Hello,

We are a start-up that automates material flow in small electronics factories. We need a scissor-lift AGV with a roller conveyor on its deck. It collects trays and totes from one line and hands them over sideways, to left or right, at stations of different heights. Pilot customers are waiting, so the first units must reach them soon, and we expect changes after that. We plan on 40 a year. It should be a mid-priced machine that our technician can repair on site with hand tools.

Loads weigh up to 100 kg. They are up to 500 mm wide and 300 to 600 mm long in the direction of transfer. Stations stand between 800 and 1,400 mm high, and the rollers must match them within 5 mm. Rising through that range may take 30 s, and a handover 5 s. If power or supply to the lift fails, a raised load must stay up, and staff must be able to lower it by hand.

The vehicle may be 1,500 mm long and 800 mm wide, and must turn round in a 2.1 m circle. It rides in a goods lift that allows it 450 kg empty. It works indoors on level concrete with joints of up to 5 mm, at 30 m/min or more, for an 8-hour shift on a 24 V battery, at an average draw of 150 W.

Our sites already have magnetic tape and RFID tags on the floor, and stations that talk over 8-bit optical links. Staff must also be able to run the vehicle by hand, standing beside it. People share the aisles, so it must be built towards ISO 3691-4.

Please send us a concept with your reasoning.

Kind regards

The designer's answer:

**What the vehicle has to carry and where**

The load case is 100 kg on the rollers, either at full height or half off one side during a handover. I budget 340 kg for the vehicle, so 440 kg rolls. At 40 a year, with changes expected after the pilots, I want no moulds or press tools. The structure is laser-cut, folded and welded steel in a few gauges, with sawn sections and turned shafts. Motors, ball bearings and electronics are bought, except for one small board of our own that runs the lift.

**Getting 600 mm of rise into a short vehicle**

I let the arms work from 8 to about 40 degrees. A single scissor then needs 600 / (sin 40° − sin 8°) = 1,190 mm between pins. Lying down, with a 340 mm operator's console in front, that is already over 1,500 mm. Two stages need only about 600 mm arms, but at the top they would stand on a 460 mm base. I choose two stages with 900 mm between pins. They keep a 690 mm base at full height and fit under a 990 mm deck. The roller tops travel from 683 to 1,584 mm.

The cylinder pushes from the lower inner frame to the upper one. At 8 degrees the deck rises about 5 mm for each millimetre of stroke, so this is the worst moment. With roughly 125 kg of deck, conveyor and half the scissor, the force is 225 kg × 9.81 × 5 = 11 kN. An electric screw could give that, but the closed pin distance is 620 mm and the stroke 430 mm. That leaves 190 mm for nut, gears and both eyes, with a motor alongside where the arms fold together. A hydraulic cylinder lets the pump sit in the chassis. Bore 50 at 90% efficiency gives 177 N per bar, so 11 kN takes 62 bar. The pressure cut-out is at 80 bar and the relief valve at 90. At 2 l/min the rod moves 17 mm/s, and the full rise takes 25 s. A check valve holds the load, a burst valve sits in the cylinder port, and a pull knob behind the side door lowers the deck without power.

The arms are S355 plate, 100 × 12.7 mm. If one upper outer arm took the whole loaded deck at its head pin, the section through the 32 mm bush hole at the crossing would see 1,700 N × 445 mm / 20,500 mm³ = 37 MPa, against a yield of 355. The surplus goes into stiffness. The 24.9 mm shafts run in flanged sintered bronze bushes. At relief pressure a cylinder pin sees 15,900 N over two sections of 487 mm², or 16 MPa in shear. The welded tubes that carry these pins see more, 7,950 N × 162 mm / 13,200 mm³ = 98 MPa in bending, and the fatigue of their lug welds has still to be worked out.

Straight bores matter more than strength. The inner frames are welded to tubular ties and then reamed in line. The outer frames carry the bushes, so each has one screwed tie and no welded one to pull the seats out of line.

**Turning, and staying on the floor**

A steered wheel with a fixed axle 150 mm from one end would sweep about 2.7 m. Two driven wheels on one axle turn the vehicle on the spot. Battery and pump fill the console half of the chassis, so the axle sits 155 mm off the middle. The far corner of the console's bumper is then √(900² + 281²) = 943 mm from the turning point, a 1.89 m circle. A central axle would turn tighter, but those units would have to go elsewhere.

Four swivel castors carry the rest. They are unsprung, so the deck does not sink during a handover. The drive wheels therefore need springs. Each spring is compressed 34 mm at 17.4 N/mm, which gives 592 N. Through levers of 212 and 139 mm that is 900 N at the tread, and the unit's own weight brings it to about 1,000 N. The wheel can move 10 mm up or down.

Each motor gives 200 W at 3,000 rpm, or 0.64 N m. Through a 50:1 reducer at 85% that is 27 N m. Accelerating 440 kg at 0.5 m/s² with 2% rolling resistance takes about 14 N m a wheel. Turning on the spot is harder, because the castors must swing round. I estimate 179 N m about the vertical axis, against 2 × 27 / 0.09 × 0.313 = 188 N m. That margin is thin. The wheel shaft has two 6205 bearings of its own, so the reducer carries only torque.

For tipping, I take the castors swung inward to 227 mm from the centreline. The vehicle's weight holds down with 340 × 9.81 × 0.227 = 757 N m. Against it stand 454 N m from the two sprung wheels and 111 N m from a load centred right at the vehicle's side. That leaves 192 N m, so the standing vehicle does not tip. Braking with the deck raised is not covered by this sum and needs its own before release.

**Rollers and guides**

The conveyor has eight bought rollers, 54 mm in diameter, at a pitch of 81 mm. A 300 mm load that is fully on the deck rests on at least three. The guides leave 566 mm between their faces. Short chains link neighbouring rollers, and one 60 W gearmotor under the deck drives them at 75 rpm, or 212 mm/s. A centred 600 mm load has to travel 640 mm to clear the side, which takes 3 s. At 5% rolling friction 100 kg asks 1.3 N m of the motor's 6. Its brake holds the load with the power off.

**Sensing, cables and people**

A draw-wire encoder reads the deck's height directly, so play in the scissor does not enter the reading. Each end has a tape sensor, a safety laser scanner and a contact bumper, and one end also has a tag reader. The optical links look out through slots in both platform skirts. Stop button and bumpers cut the drives' torque, apply the brakes and open the contactors. The battery stores 25.6 V × 60 Ah = 1,536 Wh.

Screwed straight to the nose, even a bumper with 80 mm of rubber would stand 58 mm behind the console's front and 15 mm behind the deck's end. Each therefore sits on a folded steel stand 112 mm deep and touches first, 54 mm ahead of the console, 36 mm ahead of its lamp and 97 mm ahead of the deck. But it is only 562 mm wide, so the outer 59 mm of console and deck on each side have no bumper ahead of them. Creeping at 0.15 m/s with a scanner muted, the vehicle runs on by about 10 mm until the contact closes, 15 mm in the 0.1 s until the brakes bite and 8 mm under them, 33 mm in all. Rubber 32 mm deep has only 22 mm of hollow to give, so I take 80 mm, with 70. At full speed the scanners have to stop the vehicle. Their field reaches 550 mm past the bumper, against 160 mm on the braking ramp and about 110 mm of delay, and I lengthen it if the measured stop is longer.

The deck cable leaves the console through a gland and crosses the foot pivot in a free loop. It follows the arms on screwed clips to a plug under the deck. The pressure hose rolls in one plane, so the barrel's swing does not twist it.

**Building and repairing it**

The chassis is welded first. It receives castors, pump, drive units, electrics and battery, then end covers and bumpers. The tray is dowelled and bolted on top, and the skins hook under the chassis rails. The scissor is pinned together on the bench and slid into the tray's tracks. Platform, conveyor and console follow. Each of these comes off as a unit, so most changes after the pilots can stay within one of them.

The 204 mm wide battery draws out through a 236 mm door. The wheel motors stand back to back with 38 mm between them, enough for one to back out of its reducer and come up through a cover in the tray. Two props swing over beside the tracks and hook behind the lower shaft to hold the deck up during work.

**Check against the request**

- Payload, 100 kg: met by calculation, 62 bar against an 80 bar cut-out. Friction in the joints will add to that, so a loaded lift test comes first.
- Load sizes: met, 566 mm between guides for 500, a 680 mm wide deck for 600, and three rollers under 300 mm.
- Station heights: met, 683 to 1,584 mm. Matching within 5 mm is to be tested under load.
- Rise in 30 s: met, 25 s for the full travel. Handover in 5 s: met, about 3 s plus the ramps.
- Size: met, 1,489 × 694 mm over bumpers, hinges and charge socket. Turning circle: met, 1.89 m.
- Empty mass, 450 kg: met on estimate. My budget is 340 kg, but the plate as drawn tends towards 386. To be weighed.
- Speed: met, 60 rpm on a 180 mm wheel is 34 m/min. The laden turn on the spot is to be tested: its thin margin is reckoned at 340 kg, and a heavier vehicle may need more than the rated torque. At 386 kg the castors bear 20% more and ask 179 × 1.2 = 215 N m, or 31 N m a wheel against 27 rated. I therefore set the drivers to allow 40 N m for the turn, which takes 10 A × 40 / 27 = 15 A each, as much as they give continuously; whether both treads grip that much on the sites' concrete belongs to the same test.
- Shift: met with a new battery at the 150 W asked for, 1,536 Wh / 150 W = 10 h. Eight hours take 1,200 Wh, so a battery that has aged below 78% must be replaced. The average draw itself is to be measured.
- Floor joints of 5 mm: within the wheels' 10 mm travel, but four unsprung castors can rock on a poor floor. To be tested.
- Holding: provided, to be tested. Hand lowering: provided for a power failure, to be tested, but missed after a hose burst, when the shut burst valve holds the load but disables the knob. Before release the cylinder needs its own hand valve to the tank, worked from outside the scissor. Its seat on the swinging barrel and the run of its return hose and pull have to be worked out.
- Tape, tags, optical links and hand operation: provided, to be tested on site.
- ISO 3691-4: missed as drawn, because the scissor is open at the sides, where its arms can crush a hand. Before release it needs a bellows skirt that folds clear of the deck cable and unhooks for the props; its folds, its guides and its room under the lowered deck have to be worked out. The bumpers leave 59 mm open on each side, where a console corner can strike someone while a scanner is muted. Before release they and their stands must be widened to the full 680 mm; the turning circle is then 2 × √(900² + 340²) = 1,924 mm, still under 2.1 m. The model lacks this skirt, the wider bumpers and the cylinder's hand valve. The rest is to be assessed, and the laden stops on bumper and scanner are to be measured.
- Deck cable: I estimate its tightest moving bend at R53, against 50 allowed. A cycling test has to confirm it.
- Hand-tool repair and early delivery: the construction suits both; the delivery date is not yet planned.
- Price: not costed, so a middling price is not shown. Parts and labour have to be priced for 40 a year.

design.py (build123d, millimetres) builds the pieces and their assembly, and ends with product, the parts list, where each made piece names the folder of its shop programs. Its other words: bodies: what moves as one, the first standing still; joins: how the copies of a body hold; joints: a tree, each at 0 in the pose drawn; stops: copies that meet at the end of a range; loops: pins that close a linkage; couples: gears, screws, belts and cables; rolls: how it runs on the floor; springs: their two ends; cables: drawn only; order: each copy with the way it comes from, and how far; show: about six seconds of the product at work; along: threaded on before the wire is fixed; carries: the load of its use; yearly: how many are made in a year; spec: the ratings, loads, sizes and flows of such a product; drives: what moves each axis; tools: tool points with their payload. Part 1 of 5:

FILE: design.py
"""Scissor-lift roller-deck AGV: chassis, base tray with console, double scissor, platform and roller conveyor.

x runs along the vehicle with the console at -x, y across it, z up from the floor.
"""
import functools
import math

from build123d import *


# Sheet and plate gauges
T_SKIN, T_PANEL, T_DECK, T_FRAME, T_TAPPED, T_ARM = 1.52, 1.9, 2.66, 3.42, 7.94, 12.7
CLEAR = {3: 3.4, 4: 4.5, 5: 5.5, 6: 6.6, 8: 9, 10: 11}  # clearance holes; a hole at the screw's own size is tapped
CLINCH = {3: (4.2, 6.3, 1.5), 4: (5.4, 7.9, 2), 5: (6.4, 8.7, 2), 6: (8.7, 11, 4)}  # self-clinching nuts: hole, body, height
NUT_HOLE = {d: nut[0] for d, nut in CLINCH.items()}
PITCH = {3: 0.5, 4: 0.7, 5: 0.8, 6: 1, 8: 1.25, 10: 1.5, 12: 1.75, 16: 2}
SIDES = (-1, 1)  # near side first
POINT = 0.6  # depth of a drill's point for each mm of its radius
PLAY, SPACER_PLAY = 0.5, 0.1  # end play at each thrust face of a weldment, and at each end of a loose spacer

# Chassis
HALF_W, BODY_X, SKIRT_Z, BODY_TOP = 340, 350, 22, 290
NOSE_X, NOSE_R, NOSE_TOP = 532, 155, 218
INNER_W, INNER_NOSE = HALF_W - T_SKIN, NOSE_X - T_SKIN
CORNER = (NOSE_X - NOSE_R, HALF_W - NOSE_R)
FLOOR_Z = 26
FLOOR_TOP = FLOOR_Z + T_FRAME
SIDE_LIPS, SIDE_LIP_H, END_LIP_W, END_LIP_H = ((-345, -218), (270, 345)), 32, 175, 46
SKIN_SCREW_X, SKIN_SCREW_Z, SKIN_TOP = (-307, 300), 44, BODY_TOP - 0.3
HOOK_X, HOOK_L, HOOK_LEGS, HOOK_PLAY, HOOK_LEAN = (-252, 150, 250), 84, (15, 11), 1.2, 20  # the play takes up bar, fold and powder
BULKHEAD_X, BULKHEAD_W, BAY_X, WING_H = 326, 330, (-198, 50), 140
CABLE_NOTCH, WALL_WINDOW, LOW_WINDOW = (230, 40), (250, 86, 193), (200, 56, 80)  # width, height, z
TOP_RAIL, TOP_RAIL_L = (40, 15), 690  # the tray lies on it metal to metal
TOP_RAIL_Y, TOP_RAIL_Z = INNER_W - TOP_RAIL[0] / 2, BODY_TOP - TOP_RAIL[1]
CROSS_RAIL, EDGE_STRIP = (30, 10), (2, 8)  # the strip's wall and depth
TRAY_BOLT_X, TRAY_BOLT_Y, DOWEL_X, DOWEL_D = (-320, -220, 217, 335), 324, -128, 8
RIM_W, RIM_SCREWS = 12.4, (8, 48)  # cover screws, in degrees round each corner
RIM_Z = FLOOR_TOP + T_ARM / 2
VENT_X, VENT_Z, VENT_D, VENT_PITCH, VENT_COUNT = (-316, 254), 228, 4.4, 7.5, 8
ARCH_R = 97
DOOR_X, DOOR_Z, DOOR_GAP = (-189, 47), (24, 286), 2.5
HINGE_X, HINGE_Z = DOOR_X[0] - DOOR_GAP / 2, (75, 254)
HINGE_W, HINGE_L, HINGE_T, HINGE_HOLES = 40, 35, 4, (12.5, 10)
HINGE_PIN, HINGE_BORE, HINGE_PIN_HEAD = (3, 34), 3.08, (7, 4)  # the pin pulls out
LATCH_AT, LATCH_FACE, LATCH_SPAN, LATCH_THROW = (22, 198), (24, 55), 68, 8

# End covers and bumpers
COVER_SLOPE = math.degrees(math.atan2(BODY_TOP - NOSE_TOP, NOSE_X - BODY_X))
HATCH_S, HATCH_W, HATCH_HINGE_Y, HATCH_GAP = (52, 166), 240, 195, 1.5  # s runs down the slope
HATCH_SCREWS = [(115, side * (HATCH_W - 12)) for side in SIDES]  # at its ends, where a key reaches them from the vehicle's sides
KNOB_AT, KNOB_HOLE = (90, 276), 22.3
CHARGE_AT = (-57, 250)  # on the far skin
SONAR_ANGLE, SONAR_Z, SONAR_D = 48, 175, 24
SCAN_SLOT, SCAN_Z, SCANNER, SCANNER_X, SCANNER_SPAN = (360, 36), 180, (80, 80, 95), 486, 96
SCANNER_SOCKET = (-14, SCANNER[1] / 2, 84)  # M12, in its back
BUMPER_LIP = (1.5, 2)  # the rail's lips: reach and thickness
BUMPER_RAIL, BUMPER_L, BUMPER_Z, BUMPER_SCREW_Y, BUMPER_X = (32, 20, 3), 534, 54, (-150, 0, 150), 744  # ahead of console, lamp and deck
BUMPER_REACH, RAIL_SCREW_Y = 112, (-225, 50, 225)  # the depth of a bumper's stand, and the screws that hold the rail on it
BUMPER_H, BUMPER_WALL, BUMPER_CAP = 36, 5, 14
LEAD_Y, LEAD_HOLES, LEAD_END, M12_PLUG = 110, (17, 20), -32 - BUMPER_REACH, (15, 40)  # the bumper's M12 lead passes rail, stand and chassis

# Castors and floor sensors
CASTOR_AT, CASTOR_WELL = (405, 252), 134  # as far out as the cover's corners let a castor swivel
CASTOR_D, CASTOR_W, CASTOR_H, CASTOR_TRAIL, CASTOR_PLATE, CASTOR_HOLES = 75, 32, 105, 25, (85, 100, 3), (60, 80)
SHELF_X, SHELF_W, SHELF_TOP = (BULKHEAD_X + T_FRAME, 478), 305, CASTOR_H + T_TAPPED
WEB_L, WEB_Y, GUSSET_Y, GUSSET_H = 120, 160, 235, 167  # under and over a shelf
SENSOR_BOX, SENSOR_BOX_X, SENSOR_BOX_SPAN, SOCKET_PITCH = (114, 56, 24), 390, 130, (84, 28)
TAPE_X, TAPE_SPAN, READER_X, READER_SPAN = 465, 170, -397, 96
SENSOR_WINDOWS, SENSOR_WINDOW_W = ((-510, -334), (420, 510)), 244  # no steel within 30 of a floor sensor
CARRIER, CARRIER_SCREWS = (50, 290, 5), (30, 270)

# Drive wheels
AXLE_X, WHEEL_D, WHEEL_W, WHEEL_Y, HUB_D = 155, 180, 46, 313, 156
RIDGE_D, RIDGE_W = 166, 40  # the tread is cast round this ridge of the rim
AXLE_Z = WHEEL_D / 2
HUB_FACES, HUB_WEB, HUB_RIBS = (-30, 15), (-6, 7), 4
SEAT_TIGHT, HUB_PLAY, BEARING_PLAY, HUB_KEYWAY = 0.01, 0.03, 0.2, 3.3
SHAFT_D, STUB_D, COLLAR_D, END_THREAD = 25, 20, 30, 18
WHEEL_BEARING = (25, 52, 15)  # 6205
REDUCER_Y, REDUCER_L, REDUCER_SQUARE, REDUCER_HOLES, RATIO = 205, 80, 80, 62, 50
MOTOR_SQUARE, MOTOR_SPIGOT, MOTOR_HOLES = 60, 50, 49.5  # 60 frame, M5 on a 70 circle
HOUSING_D, HOUSING_FLANGE, HOUSING_L, BEARING_SEATS = 66, (104, 10), 77, (11, 59)  # from the reducer's face
WHEEL_KEY, STUB_KEY, WHEEL_KEY_AT, STUB_KEY_AT = (8, 7, 32, 4), (6, 6, 25, 3.5), 101, -13  # DIN 6885: b, h, l, depth
SHAFT_ENDS = (-30, WHEEL_Y + HUB_FACES[1] - REDUCER_Y - 1)
SWING_Y, BOSS_D, BOSS_L = REDUCER_Y + HOUSING_FLANGE[1] + T_ARM / 2, 45, 80
SWING_L, PIVOT_Z = 139, 52  # the pivot lies low, so that braking changes the wheel's load little
PIVOT_X, MOTOR_L = AXLE_X + SWING_L, 106  # a motor backs out of its reducer before it meets the other
SWING_TOP, SWING_TOE = 30, (-90, -44)
SPRING_X, SPRING_WIRE, SPRING_D, SPRING_FITTED, SPRING_FREE, SPRING_COILS = 82, 5.5, 42, 104, 138, 11  # 1000 N on each wheel, which then grips to 44 N m
SEAT_D, SEAT_T, SPIGOT_D, SEAT_SPIGOT, BUMP_D, BUMP_GAP = 44, 4, 28, 6, 20, 16
SPRING_Z = AXLE_Z + SWING_TOP + SEAT_T
SPRING_SCREW, CAP_POCKET, LEDGE = (12, 50), (12.5, 10.25), 24  # the ledge reaches so far past the screw
TOE_ARM, SEAT_ARM = (SWING_L - SWING_TOE[0], PIVOT_Z - AXLE_Z - SWING_TOE[1]), (PIVOT_X - SPRING_X + SPIGOT_D / 2 - 1, SPRING_Z + SEAT_SPIGOT - PIVOT_Z)
DROOP = math.degrees(math.asin((PIVOT_Z - FLOOR_TOP) / math.hypot(*TOE_ARM)) - math.atan2(*TOE_ARM[::-1]))
BUMP = math.degrees(math.asin((SEAT_ARM[1] + BUMP_GAP) / math.hypot(*SEAT_ARM)) - math.atan2(*SEAT_ARM[::-1]))

# Power in the chassis
BATTERY, BATTERY_X, BATTERY_SCREWS, BATTERY_TRAY_Y = (204, 410, 190), -71, (65, -220), (-300, 208)
BATTERY_PLUG, BATTERY_PLUG_AT, PLUG_TIGHT = (52, 24, 45), (-28, -219, 120), 0.04  # at the door's end
CHARGE_PLUG, CHARGE_PLUG_AT = (34, 24, 35), (26, *BATTERY_PLUG_AT[1:])  # the battery's own charge port
PACK_AT, PACK_AXIS_Z, PACK_SCREWS, PACK_PORT, HOSE_D, FERRULE = (-262, -45), 58, 30, (12, -12), 13, (17, 45)
HOSE_Y, HOSE_CLIP_X, LOWERING_AT = PACK_AT[1] + PACK_PORT[1], -140, (-270, 250)
DRIVER_Y, DRIVER_Z, DRIVER_SPAN = 210, 193, 140
POWER_X, POWER_Y, POWER_TOP, POWER_SPAN = (BAY_X[0] + T_FRAME, BAY_X[1]), 212, 240, 70  # the wall behind the battery
SWITCHGEAR_AT, SWITCHGEAR_H, FUSE_WAY = ((-21, 82), (-141, 82), (-57, 170), (-81, 82)), 52, 24  # main contactor, pump contactor, fuse block, precharge relay
FUSE_WINDOW, FUSE_WINDOW_AT, FUSE_SCREWS = (210, 165), (-72, 130), (222, 170)  # in the far skin

# Base tray
TRAY_X, TRAY_TOP = (-BODY_X, 618), BODY_TOP + T_FRAME
HEAD_TOP, GUSSET_TIP, END_WALL_TOP = 406, -230, 368
END_SLOT_Y, END_SLOT, END_SLOT_Z, END_SCREWS = (-157, 95), (105, 22), 328, (590, (-160, 0, 160))
TRACK, TRACK_Y = (60, 40, 5), 285  # channel: height, flange, wall; outside of its web
TRACK_Z = TRAY_TOP + TRACK[0] / 2
STITCH, STITCH_X = (5, 30), range(-262, 600, 120)  # the fillets along the outside of each track: leg and length
SPARE_HOLE, SPARE_TAP_X = (567, 326), 578
SWITCH_GAP, HIGH_SWITCH_X, LOW_SWITCH_X = 3, 374, 262
TRAY_WINDOWS = ((-250, 70, 105, 130), (-222, 126, -105, 130), (396, 88, 0, 380), (AXLE_X, 140, 0, 270))  # x, length, y, width
MOTOR_COVER_SCREWS = (160, 290)  # round the last window, through which the wheel motors come out
GLAND_Y, GLAND_Z, GROMMET_D, CABLE_SLOT = (135, 262), 380, 25, (28, 200)  # the deck cable's gland, then the grommet of the high limit switch's lead
GLAND_THREAD, GLAND_HOLE, GLAND_FLATS, GLAND_NUT_T = (20, 7), 20.3, 24, 3  # EN 60423 M20 x 1.5: the thread's diameter and length
GLAND_HEXAGONS, GLAND_H, GLAND_NECK, GLAND_BORE = ((0, 5.8), (6.8, 15.4)), 24, 20.5, 13.8  # body and dome nut, from the wall
CONSOLE_BOLT_Y, CONSOLE_BOLT_Z, CLAMP_BAR = 320, (320, 387), (30, 92)
ENCODER_AT, ENCODER_CASE, ENCODER_SPAN = (-130, 105), (80, 80, 86), 96  # its wire runs plumb to the deck
PROP_X, PROP_REACH, PROP_EYE, PROP_SHOULDER, PROP_SEAT_R = 290, 110, 18, (70, 36), 16.5  # service props
PROP_PIN, PROP_WASHER = (16, 16, 12, 18), (17, 24, 2)  # ISO 7379: shoulder and its length, thread and its length

# Scissor
ARM_L, ARM_W, ARM_END_R, ARM_CUT, ARM_Y = 900, 100, 25, 95, 212
ARM_SLANT = math.degrees(math.asin((ARM_W / 2 - ARM_END_R) / (ARM_L / 2)))
LIFT_ANGLE, LIFT_LOW = 19.3, 8
STAGE_H, STAGE_SPAN = ARM_L * math.sin(math.radians(LIFT_ANGLE)), ARM_L * math.cos(math.radians(LIFT_ANGLE))
TRACK_ROLLER_D, TRACK_ROLLER_Y, SPACER = 49, 253, (32, 3.4)
AXIS_H = TRACK[2] + TRACK_ROLLER_D / 2  # of the foot shafts over the tray, and of the head shafts under the deck
FOOT_X, FOOT_Z = -310, TRAY_TOP + AXIS_H
PIN_D, PIN_FIT, PIN_END, ACCESS_D = 25, 0.1, 2.5, 28
LUG_R, WELDED_BORE = 26, 25.2  # a lug that is bored before it is welded has more play
FOOT_LUG_SCREWS, FOOT_LUG_THREAD = 18, 14
CROSS_PIN, DIMPLE, KEEPER = (6, 45), (7, 3), (6, 16)  # each shaft is held by a cross pin, or by set screws in dimples
TIE_PIN_HOLE = 6.6  # the cross pin is tight in the shaft alone; the tie is drilled after welding, from a mandrel in the reamed bores
CENTRE_HOLE = (7, 60)  # in the ends of a crossing shaft: mouth and angle
BUSH_D, BUSH_L, BUSH_FLANGE, BUSH_TIGHT = 32, 16.5, (39, 3.5), 0.04  # ISO 2795, 25 x 32 x 20; the length is that under the flange
CLIP_GROOVE, CLIP_T = (23.9, 1.3), 1.2  # DIN 471 for 25
OUTER_Y = ARM_Y - T_ARM / 2
INNER_Y = OUTER_Y - T_ARM - BUSH_FLANGE[1] - PLAY
BUSH_END = ARM_Y - T_ARM + BUSH_L
JOINT_THREAD, JOINT_WASHER, JOINT_END = 16, (17, 40, 6), 245
TIE, BEAM, TIE_AT = (42.4, 3.2), (60.3, 6.35), (62, 15)  # pipe sizes; an outer frame's tie, from its free end
OUTER_TIE_D, TIE_SCREW, TIE_THREAD = 30, (10, 30), 22  # screwed, so that no weld draws the bush seats out of line
BASE_PIN, ROD_PIN, LUG_REACH = (128, 20), (730, -22), (66, 8)  # along and across the inner arms
LUG_HEADINGS = (math.degrees(math.atan2(*LUG_REACH[::-1])), 182)  # from each beam to its pin; the upper beam passes under the conveyor's drive
CYLINDER_BORE, CYLINDER_ROD, CYLINDER_TUBE, CYLINDER_CLOSED, EYE_W = 50, 30, 60, 620, 28
CUT_OUT_BAR, RELIEF_BAR, RAM_EFFICIENCY = 80, 90, 0.9  # the rated load leaves the rest blocks under 70 bar
LUG_Y = EYE_W / 2 + 0.5 + T_ARM / 2
CROSSING_GRIP, TRACK_GRIP = 2 * (BUSH_END + PLAY), 2 * (TRACK_ROLLER_Y + BUSH_L + PLAY)
CYLINDER_GRIP = 2 * (LUG_Y + T_ARM / 2 + PLAY)
PIVOT_LUG_Y = BOSS_L / 2 + BUSH_FLANGE[1] + PLAY + T_ARM / 2
SWING_GRIP = 2 * (PIVOT_LUG_Y + T_ARM / 2 + PLAY)
REST_Y, REST_H, REST_Z = 168, 77, FOOT_Z + ARM_L * math.sin(math.radians(LIFT_LOW)) - TIE[0] / 2  # under the joint between the stages
HEAD_GAP = FOOT_X + BODY_X - T_TAPPED  # from the head plate to the foot shaft
PROP_SWING = 180 - math.degrees(math.atan2(*PROP_SHOULDER[::-1]) - math.asin(AXIS_H / math.hypot(*PROP_SHOULDER)))
LOW_SLANT = math.radians(LIFT_LOW - ARM_SLANT)  # of the lower outer arm's underside, with the stack at rest
LOW_EDGE_Z = FOOT_Z - ARM_END_R / math.cos(LOW_SLANT) + (FOOT_X + ARM_L * math.cos(math.radians(LIFT_LOW)) - LOW_SWITCH_X) * math.tan(LOW_SLANT)
LOW_REACH, HIGH_REACH = LOW_EDGE_Z - SWITCH_GAP - BODY_TOP, TRACK_Y - SWITCH_GAP - TRACK_GRIP / 2 - CLIP_GROOVE[1] - PIN_END
DECK_CABLE_D, CLIP_W, CLIP_WALL, CLIP_FOOT = 10, 12, 2.3, 1.8
FIXED_CLIP_SLOPE, FIXED_BEND_R = 40, 40  # from the gland the cable bends up into its fixed clip, which aims it over the cylinder beam
CLIP_BLOCK, CLIP_BLOCK_THREAD = (30, 20), 10  # the block's bar, and the depth of its M5
CLIP_BLOCK_L = REST_Y - T_ARM / 2 - GLAND_Y[0] - DECK_CABLE_D / 2 - CLIP_WALL
LOOP_CROWN = (160, 155, 122)  # of the service loop over the foot pivot: along the lower inner arm, y, above its pins
CABLE_CLIPS = (((270, 44, -25), (380, 40, -3), (600, 8, -14), (730, -40, -20)), ((130, 46, 0), (330, 40, -2), (570, 26, -8), (700, -48, -35)))  # along an arm, above its pins, heading

# Platform
HEAD_Z = FOOT_Z + 2 * STAGE_H
DECK_Z = HEAD_Z + AXIS_H + T_DECK
DECK_X, DECK_H = (-343, 647), 70
DECK_TRACK_X, RIB, RIB_X, CROSSWAY_X = (-335, 590), (40, 20, 2), (-20, 80), 125
LINK_X, LINK_SLOT, LINK_DROP, SKIRT_SCREW_DROP, ROLLER_DRIVER_X = 35, (36, 15), 28, 56, 493
IO_X, IO_L, IO_SPAN = 250, 140, 110  # the data links' I/O module, inside the far skirt
DECK_HOLES = ((576, 298, 13), (626, 208, 7))  # x, y either side, diameter

# Conveyor
STANDOFF_Y, STANDOFF_RISE, STANDOFF_L = (-242, -121, 0, 121, 242), 34, 60
CONVEYOR_X, WEB_GAP, SIDE_FRAME = 51, 660, (T_DECK + STANDOFF_L + T_SKIN, 102, 672)  # housing: width, height, length
ROLLERS, ROLLER_D, ROLLER_WALL, ROLLER_X, ROLLER_RISE = 8, 54, 1.5, (-267, 318), 50
CHAIN_PITCH, CHAIN_ROLLER, CHAIN_PLATE, TEETH, TOOTH_W, SPROCKET_D = 9.525, 6.35, 8.26, 17, 5.3, 55.2  # ISO 606 06B-1
ROLLER_PITCH = 8.5 * CHAIN_PITCH
ROLLER_Y = [(i - (ROLLERS - 1) / 2) * ROLLER_PITCH for i in range(ROLLERS)]
ROLLER_Z = DECK_Z + ROLLER_RISE
CHAIN_R = CHAIN_PITCH / 2 / math.sin(math.pi / TEETH)
ROWS, NECK_D, SPROCKET_L, CUP_LIP, CUP_DEPTH = (30, 46), 42, 54, 3, 25  # from the tube's end
AXLE_D, AXLE_COLLAR, AXLE_THREAD = 15, (20, 17, 8.8), 16  # the collar's diameter, flats and length; M8 in each end
DRIVEN = 4  # the drive chain goes round this roller and the next
GEARMOTOR_Y, GEARMOTOR_DROP = ROLLER_Y[DRIVEN] + ROLLER_PITCH / 2, math.sqrt((10.25 * CHAIN_PITCH) ** 2 - (ROLLER_PITCH / 2) ** 2)
GEARMOTOR_X, GEARMOTOR_L, GEARMOTOR_KEY = ROLLER_X[1], 180, (5, 5, 20, 3)
FRAME_SCREWS, DUCT_X, DUCT_Y, DUCT_D = (34, (-165, -60, 60, 165)), 27, (-232, 308), 25  # from the web; the housing is the deck cable's duct
DECK_SOCKET_D, DECK_PLUG = 20, (16, 21, 50)  # the plug's thread, diameter and reach
GUIDE_BACK, GUIDE_H, GUIDE_L, GUIDE_W, LEAD_IN = 51, 57, 664, (64, 106), (13, 120)
GUIDE_BOLT_Y, GUIDE_BOLT_RISE = 125, 31
EYE_AT, EYE_SPAN, EYE_RISE = (22, 200), 44, 22  # load sensors
LOAD, LOAD_FLANGE, LOAD_AT = (238, 160, 92), (292, 190, 6), (31, -82)

# Console
CONSOLE_BACK, CONSOLE_TOP, RIDGE_X, CONSOLE_FRONT, FRONT_Z, BELLY_X = -368, 864, -444, -690, (376, 768), -399
PANEL_SLOPE = math.degrees(math.atan2(CONSOLE_TOP - FRONT_Z[1], RIDGE_X - CONSOLE_FRONT))
LID_S, LID_W, LID_SCREWS = (1, 258), 326, ((11, 247), (-308, 0, 308))  # s runs down from the ridge
RECESS_S, RECESS_W, RECESS_DEPTH = (43, 204), 290, 15
SCREEN_S, SCREEN_BEZEL, SCREEN_BODY, SCREEN_GLASS, SCREEN_SCREWS = 124, (125, 190, 8), (100, 165, 34), (70, 128), (113, 160)
BUTTONS = [(s, side * y) for s, y in ((87, 172), (87, 236), (160, 236)) for side in SIDES]
SELECTOR_AT, KEY_AT, BUTTON_HOLE, TAG_RISE, HOLDER_T = (160, 172), (160, -172), 22.3, 31, 1.5
STOP_X = -405
SIDE_SCREW_X, SIDE_SCREW_Z = (-636, -425), 388
SERVICE_WINDOW, SERVICE_Z, SERVICE_SCREWS, ANTENNA_AT = (550, 310), 585, (576, 336), (0, -30)
LAMP_AT = (-200, ANTENNA_AT[1])  # on the service panel
STANDOFF_HOLE, LATCH_POST = {3: 4.2, 5: 7.1}, 6
BACK_PLATE, BACK_PLATE_SCREWS, STANDOFF_H = (520, 290), (490, 260), 10
CONTROLS = {"Vehicle controller": (-120, 65, 200), "Safety relay": (130, 65, 120), "Terminal strip": (-120, -85, 200)}  # x, y, screw span
BOARD, BOARD_AT, BOARD_HOLES = (120, 80, 1.6), (130, -65), [(x, side * 35) for x in (-55, 0, 55) for side in SIDES]
BOARD_PLUGS = {"supply": (30, 31), "CAN": (-23, 31), "height": (-41, 31), "valve": (-40, -31), "coil": (-20, -31), "high": (14, -31), "low": (29, -31), "pressure": (44, -31)}

UP = (Align.CENTER, Align.CENTER, Align.MIN)
DOWN = (Align.CENTER, Align.CENTER, Align.MAX)
CUT = Mode.SUBTRACT


# ---------------------------------------------------------------- features that many pieces share


def polar(r, degrees):
    return Vector(r * math.cos(math.radians(degrees)), r * math.sin(math.radians(degrees)))


def corners(length, width):
    return [(i * length / 2, j * width / 2) for i in SIDES for j in SIDES]


def outline(*points):
    with BuildSketch() as sketch:
        with BuildLine():
            Polyline(*points, close=True)
        make_face()
    return sketch.sketch


def rounded(length, width, r, at=(0, 0)):
    with BuildSketch() as sketch:
        with Locations(at):
            RectangleRounded(length, width, r)
    return sketch.sketch


def belted(a, ra, b, rb):
    """Two circles and the tangents between them."""
    a, b = Vector(a), Vector(b)
    heading, spread = math.degrees(math.atan2((b - a).Y, (b - a).X)), math.degrees(math.acos((ra - rb) / (b - a).length))
    with BuildSketch() as sketch:
        with BuildLine():
            ThreePointArc(a + polar(ra, heading + spread), a - polar(ra, heading), a + polar(ra, heading - spread))
            ThreePointArc(b + polar(rb, heading + spread), b + polar(rb, heading), b + polar(rb, heading - spread))
            for turn in (spread, -spread):
                Line(a + polar(ra, heading + turn), b + polar(rb, heading + turn))
        make_face()
    return sketch.sketch


def folded(points, t, r=None):
    """The section of a bent sheet: one face runs through the points, the metal lies left of it, r is the inside radius."""
    r, points = r or t, [Vector(p) for p in points]
    ways = [(b - a).normalized() for a, b in zip(points, points[1:])]
    lefts = [Vector(-w.Y, w.X) for w in ways]
    with BuildSketch() as section:
        with BuildLine():
            for depth in (0, t):
                at = points[0] + lefts[0] * depth
                for k, corner in enumerate(points[1:-1]):
                    turn = math.atan2(ways[k].cross(ways[k + 1]).Z, ways[k].dot(ways[k + 1]))
                    setback = (r + t if turn > 0 else r) * math.tan(abs(turn) / 2)
                    start = corner - ways[k] * setback + lefts[k] * depth
                    Line(at, start)
                    at = corner + ways[k + 1] * setback + lefts[k + 1] * depth
                    TangentArc(start, at, tangent=ways[k])
                Line(at, points[-1] + lefts[-1] * depth)
            for end in (0, -1):
                Line(points[end], points[end] + lefts[end] * t)
        make_face()
    return section.sketch


def along_x(sketch, x0, x1, mode=Mode.ADD):
    """Extrudes a (y, z) sketch."""
    extrude(Plane.YZ.offset(x0) * sketch, x1 - x0, dir=(1, 0, 0), mode=mode)


def along_y(sketch, y0, y1, mode=Mode.ADD):
    """Extrudes an (x, z) sketch."""
    extrude(Plane.XZ.offset(-y0) * sketch, y1 - y0, dir=(0, 1, 0), mode=mode)


def along_z(sketch, z0, z1, mode=Mode.ADD):
    extrude(Plane.XY.offset(z0) * sketch, z1 - z0, dir=(0, 0, 1), mode=mode)


def block(x, y, z, mode=Mode.ADD):
    """A box between pairs of coordinates."""
    with Locations((sum(x) / 2, sum(y) / 2, sum(z) / 2)):
        Box(abs(x[1] - x[0]), abs(y[1] - y[0]), abs(z[1] - z[0]), mode=mode)


def rounds(points, d, length, axis="z", mode=Mode.ADD):
    """Cylinders with their middles on the points."""
    with Locations(*points):
        Cylinder(d / 2, length, rotation={"x": (0, 90, 0), "y": (90, 0, 0), "z": (0, 0, 0)}[axis], mode=mode)


def holes(points, d, axis="z", length=30):
    if points:
        rounds(points, d, length, axis, CUT)


def turn(*profile, mode=Mode.ADD):
    """Revolves a half section of (radius, z) about z."""
    revolve(Plane.XZ * outline(*profile), Axis.Z, mode=mode)


def pan(x, y, depth, t, r=None):
    """A sheet from z = 0 to t with four flanges folded the way of depth's sign; the long flanges close the corners."""
    r, way = r or t, 1 if depth > 0 else -1
    base, bend = (0, t)[way < 0], r + t
    section = lambda a, b: folded([(a, base + depth), (a, base), (b, base), (b, base + depth)][::way], t, r)
    along_x(section(*y), x[0] + bend, x[1] - bend)
    along_y(section(*x), y[0] + bend, y[1] - bend)
    wall = (base + way * (bend + 0.5), base + depth)
    for edge, inward in ((0, 1), (1, -1)):
        block(x, (y[edge], y[edge] + inward * t), wall)
        block((x[edge], x[edge] + inward * t), (y[0] + t + 0.5, y[1] - t - 0.5), wall)


def tube(d, wall, length):
    with BuildPart() as piece:
        with BuildSketch():
            Circle(d / 2)
            Circle(d / 2 - wall, mode=CUT)
        extrude(amount=length / 2, both=True)
    return piece.part


def box_tube(section, length):
    """Rectangular hollow section along y, lying on z = 0."""
    w, h, wall = section
    with BuildPart() as piece:
        along_y(rounded(w, h, 2 * wall, (0, h / 2)), -length / 2, length / 2)
        along_y(rounded(w - 2 * wall, h - 2 * wall, wall, (0, h / 2)), -length / 2, length / 2, CUT)
    return piece.part


def channel(w, h, wall):
    """A channel's section with its back on the first axis."""
    return outline((-w / 2, 0), (w / 2, 0), (w / 2, h), (w / 2 - wall, h), (w / 2 - wall, wall), (wall - w / 2, wall), (wall - w / 2, h), (-w / 2, h))


def blind(d, depth):
    """The half section of a tapped hole, as (radius, depth)."""
    core = (d - PITCH[d]) / 2
    return [(0, 0), (d / 2, 0), (d / 2, depth), (core, depth), (core, depth + 7 - POINT * core), (0, depth + 7)]


def countersunk(points, d):
    """Holes for ISO 10642 screws, whose heads lie flush on the points."""
    with Locations(*points):
        CounterSinkHole(CLEAR[d] / 2, 1.12 * d, counter_sink_angle=90)


def keeper_hole(x=0):
    """Tapped from a lug's edge into its bore."""
    holes([(x, LUG_R, 0)], KEEPER[0], "y", 2 * LUG_R)


def keyway(key, d, z):
    """A round-ended keyway on the +x side of a shaft of diameter d."""
    with BuildSketch() as slot:
        with Locations((0, z)):
            SlotOverall(key[2], key[0], rotation=90)
    along_x(slot.sketch, d / 2 - key[3], d, CUT)


def tooth_gap():
    """Half of the gap on +x of an 06B sprocket: the tooth's tip, the middle and the foot of its flank, and the root."""
    seat = 3.3
    flank, tip = Vector(CHAIN_R, 0) + polar(seat, 120), polar(SPROCKET_D / 2, 180 / TEETH - 1.1)
    return tip, (flank + tip) / 2 + Vector(0.08, -0.1), flank, Vector(CHAIN_R - seat, 0)


def toothed():
    half, (tip, bulge, flank, root) = 180 / TEETH, tooth_gap()
    below = lambda p: Vector(p.X, -p.Y)
    with BuildSketch() as teeth:
        with BuildLine():
            for k in range(TEETH):
                at = lambda p: p.rotate(Axis.Z, 2 * half * k)
                ThreePointArc(at(below(tip)), at(below(bulge)), at(below(flank)))
                ThreePointArc(at(below(flank)), at(root), at(flank))
                ThreePointArc(at(flank), at(bulge), at(tip))
                ThreePointArc(at(tip), at(polar(SPROCKET_D / 2, half)), at(below(tip).rotate(Axis.Z, 2 * half)))
        make_face()
    return teeth.sketch


# ---------------------------------------------------------------- chassis frame, welded


def make_floor():
    relief, bend = 4, 2 * T_FRAME + 2
    with BuildPart() as floor:
        along_z(rounded(2 * INNER_NOSE - 1, 2 * INNER_W - 1, NOSE_R - T_SKIN - 0.5), 0, T_FRAME)
        for side in SIDES:
            for x0, x1 in SIDE_LIPS:
                block((x0 - relief, x1 + relief), (side * (INNER_W - bend), side * HALF_W), (0, T_FRAME), CUT)
                along_x(folded([(side * (INNER_W - 2 * bend), 0), (side * INNER_W, 0), (side * INNER_W, SIDE_LIP_H)][::side], T_FRAME), x0, x1)
            block((side * (INNER_NOSE - bend), side * NOSE_X), (-END_LIP_W - relief, END_LIP_W + relief), (0, T_FRAME), CUT)
            along_y(folded([(side * (INNER_NOSE - 2 * bend), 0), (side * INNER_NOSE, 0), (side * INNER_NOSE, END_LIP_H)][::side], T_FRAME), -END_LIP_W, END_LIP_W)
            along_z(rounded(WHEEL_D + 14, 120, 6, (AXLE_X, side * HALF_W)), 0, T_FRAME, CUT)  # wheel
            along_z(rounded(136, 200, 6, (AXLE_X + 26, side * (SWING_Y - BOSS_L / 2 + 100))), 0, T_FRAME, CUT)  # bearing housing
            along_z(rounded(100, BOSS_L, 6, (PIVOT_X - 24, side * SWING_Y)), 0, T_FRAME, CUT)  # swing arm and its boss
            holes([(x, side * INNER_W, SKIN_SCREW_Z - FLOOR_Z) for x in SKIN_SCREW_X], NUT_HOLE[5], "y")
            holes([(side * INNER_NOSE, y, BUMPER_Z - FLOOR_Z) for y in BUMPER_SCREW_Y], NUT_HOLE[6], "x")
            holes([(side * INNER_NOSE, side * LEAD_Y, BUMPER_Z - FLOOR_Z)], LEAD_HOLES[1], "x")
        holes(corners(2 * CASTOR_AT[0], 2 * CASTOR_AT[1]), CASTOR_WELL)
        for x0, x1 in SENSOR_WINDOWS:
            along_z(rounded(x1 - x0, SENSOR_WINDOW_W, 10, ((x0 + x1) / 2, 0)), 0, T_FRAME, CUT)
        holes([(at + x, y) for at in (-TAPE_X, TAPE_X, READER_X) for x, y in corners(*CARRIER_SCREWS)], 4)
        holes([(PACK_AT[0] + side * PACK_SCREWS, PACK_AT[1]) for side in SIDES], CLEAR[8])
        holes([(BATTERY_X + side * BATTERY_SCREWS[0], BATTERY_SCREWS[1]) for side in SIDES], NUT_HOLE[6])
    return floor.part


def cross_wall(fixings, d):
    """A wall across the chassis, drawn flat: x is the vehicle's y, y its height over the floor."""
    top, ledge, inner = BODY_TOP - FLOOR_TOP, TOP_RAIL_Z - FLOOR_TOP, TOP_RAIL_Y - TOP_RAIL[0] / 2
    with BuildPart() as wall:
        along_z(outline((-BULKHEAD_W, 0), (BULKHEAD_W, 0), (BULKHEAD_W, ledge), (inner, ledge), (inner, top), (-inner, top), (-inner, ledge), (-BULKHEAD_W, ledge)), 0, T_FRAME)
        along_z(rounded(CABLE_NOTCH[0], 2 * CABLE_NOTCH[1], 15, (0, top)), 0, T_FRAME, CUT)
        for w, h, z in (WALL_WINDOW, LOW_WINDOW):
            along_z(rounded(w, h, 12, (0, z - FLOOR_TOP)), 0, T_FRAME, CUT)
        holes([(y, z - FLOOR_TOP) for y, z in fixings], d)
    return wall.part


def make_bulkhead():
    return cross_wall([(side * DRIVER_Y + end * DRIVER_SPAN / 2, DRIVER_Z) for side in SIDES for end in SIDES], 4)


def make_bay_wall():
    with BuildPart() as wall:
        add(cross_wall([LOWERING_AT], 12.5))
        for side in SIDES:  # the skins bear on these wings
            block((side * BULKHEAD_W, side * INNER_W), (0, WING_H), (0, T_FRAME))
    return wall.part


def make_spring_ledge():
    """Welded under the top rail and to the bay wall; its screw presses the suspension spring down."""
    with BuildPart() as ledge:
        block((BAY_X[1] + T_FRAME - SPRING_X, LEDGE), (-LEDGE, BULKHEAD_W - SWING_Y), (-T_ARM / 2, T_ARM / 2))
        holes([(0, 0)], SPRING_SCREW[0])
    return ledge.part


def make_battery_tray():
    half = BATTERY[0] / 2 + 3
    with BuildPart() as tray:
        along_y(folded([(-half, 30), (-half, 0), (half, 0), (half, 30)], T_SKIN), *BATTERY_TRAY_Y)
        holes([(side * BATTERY_SCREWS[0], BATTERY_SCREWS[1]) for side in SIDES], CLEAR[6])
    return tray.part


def make_power_plate():
    """Stops the battery, and carries fuses and contactors on its far face."""
    with BuildPart() as plate:
        block(POWER_X, (FLOOR_TOP, POWER_TOP), (0, T_FRAME))
        holes([(x, z + end * POWER_SPAN / 2) for x, z in SWITCHGEAR_AT for end in SIDES], 4)
    return plate.part


def make_cross_rail():
    """Holds a bulkhead's top edge against the push of the shelf's gussets."""
    with BuildPart() as rail:
        Box(CROSS_RAIL[0], 2 * TOP_RAIL_Y - TOP_RAIL[0], CROSS_RAIL[1], align=DOWN)
    return rail.part


def make_top_rail():
    with BuildPart() as rail:
        Box(TOP_RAIL_L, *TOP_RAIL, align=UP)
        holes([(x, TRAY_BOLT_Y - TOP_RAIL_Y) for x in TRAY_BOLT_X], 10)
        holes([(DOWEL_X, TRAY_BOLT_Y - TOP_RAIL_Y)], DOWEL_D - 0.02)
    return rail.part


def make_castor_shelf():
    x0, x1 = SHELF_X
    with BuildPart() as shelf:
        with BuildSketch() as plan:
            half = [(SCANNER_X + 30, 60), (x1, 90), (x1, SHELF_W - 28), (x1 - 28, SHELF_W), (x0, SHELF_W)]
            add(outline(*[(x, -y) for x, y in half[::-1]], *half))
            fillet(plan.vertices().filter_by(lambda v: v.X > x0 + 1), 15)
        extrude(amount=T_TAPPED)
        holes([(CASTOR_AT[0] + x, side * CASTOR_AT[1] + y) for side in SIDES for x, y in corners(*CASTOR_HOLES)], 8)
        holes([(x, side * span / 2) for x, span in ((SCANNER_X, SCANNER_SPAN), (SENSOR_BOX_X, SENSOR_BOX_SPAN)) for side in SIDES], 4)
    return shelf.part


def make_shelf_gusset():
    run = SHELF_X[1] - SHELF_X[0] - 10
    with BuildPart() as gusset:
        along_z(outline((0, 0), (run, 0), (run, 10), (10, GUSSET_H), (0, GUSSET_H)), -T_FRAME / 2, T_FRAME / 2)
    return gusset.part


def make_shelf_web():
    with BuildPart() as web:
        block((0, WEB_L), (0, CASTOR_H - FLOOR_TOP), (-T_FRAME / 2, T_FRAME / 2))
    return web.part


def make_cover_rim():  # welded along its inner edge, so that the cover lies on its outer face
    outer, half, screw = NOSE_R - T_SKIN - 0.08, sum(RIM_SCREWS) / 2, (RIM_SCREWS[1] - RIM_SCREWS[0]) / 2
    with BuildPart() as rim:
        with BuildSketch():
            with BuildLine():
                for r in (outer, outer - RIM_W):
                    ThreePointArc(polar(r, -half), (r, 0), polar(r, half))
                for end in SIDES:
                    Line(polar(outer, end * half), polar(outer - RIM_W, end * half))
            make_face()
        extrude(amount=T_ARM / 2, both=True)
        with PolarLocations(outer, 2, -screw, 4 * screw):
            Cylinder(2.5, 3 * RIM_W, rotation=(0, 90, 0), mode=CUT)
    return rim.part


def make_pivot_lug():
    back, foot = BULKHEAD_X - PIVOT_X, FLOOR_TOP - PIVOT_Z
    with BuildPart() as lug:
        with BuildSketch() as side:
            add(outline((-LUG_R, foot), (back, foot), (back, LUG_R), (-LUG_R, LUG_R)))
            fillet(side.vertices().group_by(Axis.Y)[-1].sort_by(Axis.X)[0], 20)
            Circle(WELDED_BORE / 2, mode=CUT)
        extrude(amount=T_ARM / 2, both=True)
        keeper_hole()
    return lug.part


# ---------------------------------------------------------------- skins, door, end covers, bumpers


def skin(x0, x1, side, hinged=False):
    """A flat side skin with its outer face on y = 0. With its screws out, it drops off the top rail."""
    inward = -side
    within = lambda xs: [x for x in xs if x0 < x < x1]
    with BuildPart() as sheet:
        block((x0, x1), (0, inward * T_SKIN), (SKIRT_Z, SKIN_TOP))
        for x in within(VENT_X):
            with BuildSketch(Plane.XZ):
                with Locations((x, VENT_Z)):
                    with GridLocations(VENT_PITCH, VENT_PITCH, VENT_COUNT, VENT_COUNT):
                        Circle(VENT_D / 2)
            extrude(amount=2 * T_SKIN, both=True, mode=CUT)
        for x in within([AXLE_X]):
            holes([(x, 0, AXLE_Z)], 2 * ARCH_R, "y")
            block((x - ARCH_R, x + ARCH_R), (-5, 5), (0, AXLE_Z), CUT)
        holes([(x, 0, SKIN_SCREW_Z) for x in within(SKIN_SCREW_X)], CLEAR[5], "y")
        if side > 0:
            holes([(CHARGE_AT[0], 0, CHARGE_AT[1])], KNOB_HOLE, "y")
            along_y(rounded(*FUSE_WINDOW, 10, FUSE_WINDOW_AT), -5, 5, CUT)
            holes([(FUSE_WINDOW_AT[0] + x, 0, FUSE_WINDOW_AT[1] + z) for x, z in corners(*FUSE_SCREWS)], NUT_HOLE[4], "y")
        if hinged:
            holes([(HINGE_X - HINGE_HOLES[0], 0, z + end * HINGE_HOLES[1]) for z in HINGE_Z for end in SIDES], NUT_HOLE[3], "y")
    return sheet.part


def make_front_skin():
    return skin(-BODY_X, DOOR_X[0] - DOOR_GAP, -1, hinged=True)


def make_wheel_skin():
    return skin(DOOR_X[1] + DOOR_GAP, BODY_X, -1)


def make_far_skin():
    return skin(-BODY_X, BODY_X, 1)


def make_skin_hook():  # spot-welded inside a skin, it reaches under the top rail and up behind it, leaning away as a lead-in
    (down, up), reach = HOOK_LEGS, TOP_RAIL[0] + HOOK_PLAY
    tip = reach + up * math.tan(math.radians(HOOK_LEAN))
    with BuildPart() as hook:
        along_x(folded([(tip, up), (reach, 0), (0, 0), (0, -down)], T_SKIN), -HOOK_L / 2, HOOK_L / 2)
    return hook.part


def cover_plate(screws):
    with BuildPart() as cover:
        along_z(rounded(screws[0] + 16, screws[1] + 16, 5), 0, T_SKIN)
        holes(corners(*screws), CLEAR[4])
    return cover.part


def make_fuse_cover():
    return cover_plate(FUSE_SCREWS)


def make_door():
    x, z = LATCH_AT
    with BuildPart() as door:
        along_y(rounded(DOOR_X[1] - DOOR_X[0], DOOR_Z[1] - DOOR_Z[0], 2, (sum(DOOR_X) / 2, sum(DOOR_Z) / 2)), 0, T_SKIN)
        along_y(rounded(LATCH_FACE[0] + 0.6, LATCH_FACE[1] + 0.6, 2, LATCH_AT), 0, T_SKIN, CUT)
        holes([(HINGE_X + HINGE_HOLES[0], 0, h + end * HINGE_HOLES[1]) for h in HINGE_Z for end in SIDES], NUT_HOLE[3], "y")
        holes([(x, 0, z + end * LATCH_SPAN / 2) for end in SIDES], STANDOFF_HOLE[3], "y")
    return door.part


# The top of the cover at +x: x runs down the slope, z = 0 is its outer face.
COVER_TOP = Pos(BODY_X + 1, 0, BODY_TOP - 0.5) * Rot(0, COVER_SLOPE, 0)


def round_corner(side, angle, z, depth=0):
    """A place on a corner of the cover at +x, its z pointing out; angle counts from the vehicle's side."""
    out = Vector(math.sin(math.radians(angle)), side * math.cos(math.radians(angle)))
    return Plane(Vector(CORNER[0], side * CORNER[1], z) + out * (NOSE_R - depth), (0, 0, 1), out).location


def make_cover_wall():
    with BuildLine() as plan:
        FilletPolyline((BODY_X + 0.5, -HALF_W, SKIRT_Z), (NOSE_X, -HALF_W, SKIRT_Z), (NOSE_X, HALF_W, SKIRT_Z), (BODY_X + 0.5, HALF_W, SKIRT_Z), radius=NOSE_R)
    under_top = Plane(COVER_TOP).offset(-T_SKIN)
    with BuildPart() as wall:
        for edge in plan.edges():
            strip = Face.extrude(edge, (0, 0, BODY_TOP)).split(under_top, Keep.BOTTOM)
            inward = Vector(BODY_X, 0, strip.center().Z) - strip.center()
            thicken(strip, math.copysign(T_SKIN, strip.normal_at().dot(inward)))
        for side in SIDES:
            with Locations(*[round_corner(side, a, RIM_Z) for a in RIM_SCREWS]):
                Cylinder(CLEAR[5] / 2, 10, mode=CUT)
            with Locations(round_corner(side, SONAR_ANGLE, SONAR_Z)):
                Cylinder(SONAR_D / 2 + 0.4, 10, mode=CUT)
        holes([(NOSE_X, y, BUMPER_Z) for y in BUMPER_SCREW_Y], CLEAR[6], "x")
        holes([(NOSE_X, LEAD_Y, BUMPER_Z)], LEAD_HOLES[1], "x")
        along_x(rounded(*SCAN_SLOT, 8, (0, SCAN_Z)), NOSE_X - 5, NOSE_X + 5, CUT)
    return wall.part


HATCH_HINGE_S = HATCH_S[1] + HATCH_GAP / 2


def hatch_hinge_holes(leaf):
    return [(HATCH_HINGE_S + leaf * HINGE_HOLES[0], side * HATCH_HINGE_Y + end * HINGE_HOLES[1]) for side in SIDES for end in SIDES]


def make_cover_top():
    stretch = 1 / math.cos(math.radians(COVER_SLOPE))
    straight = (CORNER[0] - BODY_X - 1) * stretch
    with BuildPart() as top:
        with BuildSketch():
            with Locations(*[(straight, side * CORNER[1]) for side in SIDES]):
                Ellipse(NOSE_R * stretch, NOSE_R)
            with Locations((straight, 0)):
                Rectangle(2 * NOSE_R * stretch, 2 * CORNER[1])
                Rectangle(2 * NOSE_R * stretch, 2 * HALF_W + 10, align=(Align.MAX, Align.CENTER), mode=CUT)
            Rectangle(straight, 2 * HALF_W, align=(Align.MIN, Align.CENTER))
        extrude(amount=-T_SKIN)
        along_z(rounded(HATCH_S[1] - HATCH_S[0] + 2 * HATCH_GAP, 2 * (HATCH_W + HATCH_GAP), 6, (sum(HATCH_S) / 2, 0)), -T_SKIN, 0, CUT)
        holes(hatch_hinge_holes(1), NUT_HOLE[3])
        holes([KNOB_AT], KNOB_HOLE)
        along_z(rounded(2 * CABLE_SLOT[0] + 8, CABLE_SLOT[1], 5), -T_SKIN, 0, CUT)  # the console's cables come down here
    return top.part


def make_hatch():
    """Under the console or the tray it cannot swing up: with its two screws and its hinge pins out, it is drawn off over the bumper."""
    with BuildPart() as hatch:
        along_z(rounded(HATCH_S[1] - HATCH_S[0], 2 * HATCH_W, 5, (sum(HATCH_S) / 2, 0)), -T_SKIN, 0)
        holes(hatch_hinge_holes(-1), NUT_HOLE[3])
        holes(HATCH_SCREWS, CLEAR[4])
    return hatch.part


def make_hatch_tab():
    with BuildPart() as tab:
        along_z(rounded(36, 36, 4, (-8, 0)), -T_PANEL, 0)
        holes([(0, 0)], NUT_HOLE[4])
    return tab.part

def bumper_section():
    """A C-rail: the rubber edge clips in behind its lips, and pulls out to free the screws."""
    (w, h, wall), (reach, t) = BUMPER_RAIL, BUMPER_LIP
    half = [(w / 2, 0), (w / 2, h), (w / 2 - wall - reach, h), (w / 2 - wall - reach, h - t), (w / 2 - wall, h - t), (w / 2 - wall, wall)]
    return [*half, *[(-y, z) for y, z in half[::-1]]]


def make_bumper_rail():
    with BuildPart() as rail:
        along_x(outline(*bumper_section()), -BUMPER_L / 2, BUMPER_L / 2)
        holes([(y, 0, 0) for y in RAIL_SCREW_Y], CLEAR[6], length=10)
        holes([(LEAD_Y, 0, 0)], LEAD_HOLES[0], length=10)
    return rail.part


def make_bumper_stand():
    """Carries a bumper's rail ahead of console and deck; its own screws go in through the holes in its front."""
    top, foot = BUMPER_H / 2, -BUMPER_RAIL[0] / 2
    with BuildPart() as stand:
        along_x(folded([(foot, 0), (top, 0), (top, BUMPER_REACH), (foot, BUMPER_REACH)], T_FRAME), -BUMPER_L / 2, BUMPER_L / 2)
        holes([(y, 0, 0) for y in BUMPER_SCREW_Y], CLEAR[6], length=10)
        holes([(y, 0, BUMPER_REACH) for y in BUMPER_SCREW_Y], 13, length=10)
        holes([(y, 0, BUMPER_REACH) for y in RAIL_SCREW_Y], NUT_HOLE[6], length=10)
        holes([(LEAD_Y, 0, z) for z in (0, BUMPER_REACH)], LEAD_HOLES[1], length=10)
    return stand.part


def make_sensor_carrier():  # plastic, across a window of the floor
    with BuildPart() as carrier:
        along_z(rounded(*CARRIER[:2], 5), -CARRIER[2], 0)
        holes([*corners(*CARRIER_SCREWS), *((0, end * span / 2) for span in (TAPE_SPAN, READER_SPAN) for end in SIDES)], CLEAR[4])
    return carrier.part


# ---------------------------------------------------------------- drive units; z is the wheel's axis, pointing out


def make_swing_arm():
    (nose, toe), r, pivot = SWING_TOE, HOUSING_FLANGE[0] / 2, (SWING_L, PIVOT_Z - AXLE_Z)
    with BuildPart() as arm:
        with BuildSketch():
            add(belted((0, 0), r, pivot, 30))
            add(outline((0, SWING_TOP), (nose, SWING_TOP), (nose, toe), (nose + 16, toe), (nose + 28, -26), (0, -26)))
        extrude(amount=T_ARM / 2, both=True)
        holes([(0, 0)], HOUSING_D)
        holes([pivot], BOSS_D + 0.4)
        holes(corners(REDUCER_HOLES, REDUCER_HOLES), 6)
    return arm.part


def make_pivot_boss():
    r, bore, end = BOSS_D / 2, BUSH_D / 2, BOSS_L / 2
    with BuildPart() as boss:
        turn((bore + 0.5, -end), (r - 1, -end), (r, 1 - end), (r, end - 1), (r - 1, end), (bore + 0.5, end), (bore, end - 0.5), (bore, 0.5 - end))
    return boss.part


def spring_plate(*tip):
    r = SPIGOT_D / 2
    turn((0, -SEAT_T), (SEAT_D / 2, -SEAT_T), (SEAT_D / 2, 0), (r, 0), (r, SEAT_SPIGOT - 1), (r - 1, SEAT_SPIGOT), *tip)


def make_spring_seat():
    with BuildPart() as seat:
        spring_plate((0, SEAT_SPIGOT))
    return seat.part


def make_spring_cap():  # its pin is the bump stop, and the spring screw stands in its pocket
    r, end, (pocket, depth) = BUMP_D / 2, SPRING_FITTED - SEAT_SPIGOT - BUMP_GAP, CAP_POCKET
    with BuildPart() as cap:
        spring_plate((r, SEAT_SPIGOT), (r, end - 1), (r - 1, end), (0, end))
        turn((0, -SEAT_T), (pocket / 2, -SEAT_T), (pocket / 2, depth - SEAT_T - POINT * pocket / 2), (0, depth - SEAT_T), mode=CUT)
    return cap.part


def make_suspension_spring():
    with BuildPart() as spring:
        Cylinder(SPRING_D / 2, SPRING_FITTED, align=UP)
        Cylinder(SPRING_D / 2 - SPRING_WIRE, SPRING_FITTED, align=UP, mode=CUT)
    return spring.part


def make_bearing_housing():
    bore, r, (flange, t), lip = WHEEL_BEARING[1] / 2, HOUSING_D / 2 - 0.02, HOUSING_FLANGE, BEARING_SEATS[1] + WHEEL_BEARING[2]
    with BuildPart() as housing:
        turn((bore + 1, 0), (flange / 2 - 0.5, 0), (flange / 2, 0.5), (flange / 2, t), (r, t), (r, HOUSING_L - 1), (r - 1, HOUSING_L), (23, HOUSING_L), (23, lip), (bore, lip), (bore, 1))
        holes(corners(REDUCER_HOLES, REDUCER_HOLES), CLEAR[6])
    return housing.part


def make_wheel_shaft():
    (z0, z1), (inner, outer), width = SHAFT_ENDS, BEARING_SEATS, WHEEL_BEARING[2]
    stub, seat, hub, collar = (STUB_D - HUB_PLAY) / 2, (SHAFT_D + SEAT_TIGHT) / 2, (SHAFT_D - HUB_PLAY) / 2, COLLAR_D / 2
    with BuildPart() as shaft:
        turn((0, z0), (stub - 1, z0), (stub, z0 + 1), (stub, inner - 1.5), (seat - 0.5, inner - 1.5), (seat, inner - 1), (seat, inner + width), (collar, inner + width),
             (collar, outer), (seat, outer), (seat, outer + width), (hub, outer + width + 0.5), (hub, z1 - 1), (hub - 1, z1), (0, z1))
        turn(*[(r, z1 - z) for r, z in blind(8, END_THREAD)], mode=CUT)  # for the end screw
        keyway(WHEEL_KEY, SHAFT_D, WHEEL_KEY_AT)
        keyway(STUB_KEY, STUB_D, STUB_KEY_AT)
    return shaft.part


WHEEL_SPACER_L = WHEEL_Y + HUB_FACES[0] - REDUCER_Y - BEARING_SEATS[1] - WHEEL_BEARING[2]


def make_wheel_spacer():
    return tube(*SPACER, WHEEL_SPACER_L)


WHEEL_WASHER = (32, 6)


def make_wheel_washer():
    r, t = WHEEL_WASHER[0] / 2, WHEEL_WASHER[1]
    with BuildPart() as washer:
        turn((4.5, 0), (r, 0), (r, t - 1), (r - 1, t), (9, t), (4.5, t - 4.5))
    return washer.part


# ---------------------------------------------------------------- base tray, welded


def clip_reach(d):
    """From the middle of a P-clip's loop to its screw."""
    return d / 2 + 8


def make_tray_plate():
    with BuildPart() as plate:
        block((TRAY_X[0], TRAY_X[1] - T_FRAME - 4), (-HALF_W, HALF_W), (0, T_FRAME))
        for x, length, y, width in TRAY_WINDOWS:
            along_z(rounded(length, width, 12, (x, y)), 0, T_FRAME, CUT)
        holes([(x, side * TRAY_BOLT_Y) for x in (*TRAY_BOLT_X, SPARE_HOLE[0]) for side in SIDES], CLEAR[10])
        holes([(DOWEL_X, -TRAY_BOLT_Y)], DOWEL_D + 0.2)
        along_z(belted((DOWEL_X, TRAY_BOLT_Y - 2), DOWEL_D / 2 + 0.1, (DOWEL_X, TRAY_BOLT_Y + 2), DOWEL_D / 2 + 0.1), 0, T_FRAME, CUT)
        holes([(LOW_SWITCH_X, OUTER_Y)], 12)  # M12 x 1
        holes([(END_SCREWS[0], y) for y in END_SCREWS[1]], NUT_HOLE[6])
        holes([(ENCODER_AT[0], ENCODER_AT[1] + end * ENCODER_SPAN / 2) for end in SIDES], 4)
        holes([(AXLE_X + x, y) for x, y in corners(*MOTOR_COVER_SCREWS)], 4)
        holes([(HOSE_CLIP_X, HOSE_Y - clip_reach(HOSE_D))], NUT_HOLE[5])
        holes([(SPRING_X, side * SWING_Y) for side in SIDES], 22)  # over the spring screws
    return plate.part


def make_motor_cover():
    return cover_plate(MOTOR_COVER_SCREWS)


TRAY_TRACK_X = (TRAY_X[0] + T_TAPPED, TRAY_X[1] - T_FRAME - 0.5)


def track(span, tapped=(), access=()):
    """A channel along x with its back on z = 0."""
    with BuildPart() as rail:
        along_x(channel(*TRACK), *span)
        holes([(x, 0) for x in tapped], 12)
        holes([(x, 0) for x in access], ACCESS_D)
    return rail.part


def make_near_track():
    return track(TRAY_TRACK_X, [SPARE_TAP_X])


def make_far_track():  # M12 x 1 for the high limit switch
    return track(TRAY_TRACK_X, [HIGH_SWITCH_X])


def make_stitch_weld():
    leg, length = STITCH
    with BuildPart() as bead:
        along_x(outline((0, 0), (leg, 0), (0, leg)), -length / 2, length / 2)
    return bead.part


def make_head_plate():
    half = HALF_W - T_FRAME
    with BuildPart() as plate:
        block((-half, half), (0, HEAD_TOP - TRAY_TOP), (0, T_TAPPED))
        holes([(side * CONSOLE_BOLT_Y, z - TRAY_TOP) for side in SIDES for z in CONSOLE_BOLT_Z], CLEAR[8])
        countersunk([Pos(side * OUTER_Y, AXIS_H + end * FOOT_LUG_SCREWS) * Rot(180, 0, 0) for side in SIDES for end in SIDES], 8)
        holes([(y, GLAND_Z - TRAY_TOP) for y in GLAND_Y], GROMMET_D + 6)
    return plate.part


def make_tray_gusset():
    high = HEAD_TOP - TRAY_TOP
    with BuildPart() as plate:
        along_z(outline((0, 0), (GUSSET_TIP + BODY_X, 0), (GUSSET_TIP + BODY_X, 3), (10, high), (0, high)), -T_FRAME / 2, T_FRAME / 2)
    return plate.part


def make_foot_lug():  # stands on the tray, screwed to the head plate once the shaft has lined it up
    with BuildPart() as lug:
        with BuildSketch() as side:
            add(outline((6 - HEAD_GAP, -AXIS_H), (LUG_R, -AXIS_H), (LUG_R, AXIS_H), (-HEAD_GAP, AXIS_H), (-HEAD_GAP, 5 - AXIS_H)))
            fillet(side.vertices().group_by(Axis.Y)[-1].sort_by(Axis.X)[-1], LUG_R)
            Circle(BUSH_D / 2, mode=CUT)
        extrude(amount=T_ARM / 2, both=True)
        for end in SIDES:
            mouth = Vector(-HEAD_GAP, end * FOOT_LUG_SCREWS)
            revolve(outline(*[mouth + (depth, r) for r, depth in blind(8, FOOT_LUG_THREAD)]), Axis(mouth, (1, 0, 0)), mode=CUT)
    return lug.part


def make_rest_block():  # welded to the head plate
    with BuildPart() as rest:
        along_z(outline((-HEAD_GAP, 0), (-HEAD_GAP, -REST_H), (10 - HEAD_GAP, -REST_H), (12, -14), (12, 0)), -T_ARM / 2, T_ARM / 2)
    return rest.part


def make_clip_block():  # welded to the far rest block, it holds the deck cable's fixed clip in line with the gland
    reach = clip_reach(DECK_CABLE_D)
    with BuildPart() as piece:
        with Locations((reach / 2, 0)):
            Box(*CLIP_BLOCK, CLIP_BLOCK_L, align=DOWN)
        revolve(Plane.XZ * outline(*[(reach + r, -depth) for r, depth in blind(5, CLIP_BLOCK_THREAD)]), Axis((reach, 0, 0), (0, 0, 1)), mode=CUT)
    return piece.part


def make_prop_lug():  # welded between a track's flanges
    with BuildPart() as lug:
        Box(44, TRACK[0] - 2 * TRACK[2], T_ARM)
        holes([(0, FOOT_Z - TRACK_Z)], PROP_PIN[2])
    return lug.part


def make_service_prop():
    """Swung over, its ramp rides up on the foot's spacer as the lift nears its top, and its hook drops behind it: the deck then cannot come down."""
    (shoulder, back), r, heel, tip = PROP_SHOULDER, PROP_SEAT_R, PROP_REACH - 42, PROP_REACH + 50
    with BuildPart() as prop:
        with BuildSketch():
            Circle(PROP_EYE)
            add(outline((0, -PROP_EYE), (heel - 16, -AXIS_H), (heel, -AXIS_H), (heel, 0), (PROP_REACH, 0), (PROP_REACH, -12), (PROP_REACH + r, -12),
                        (tip, 20), (tip, back), (shoulder, back), (0, PROP_EYE)))
            add(belted((heel + r, 0), r, (PROP_REACH, 0), r), mode=CUT)
        extrude(amount=T_ARM / 2, both=True)
        holes([(0, 0)], PROP_PIN[0] + 0.5)
    return prop.part
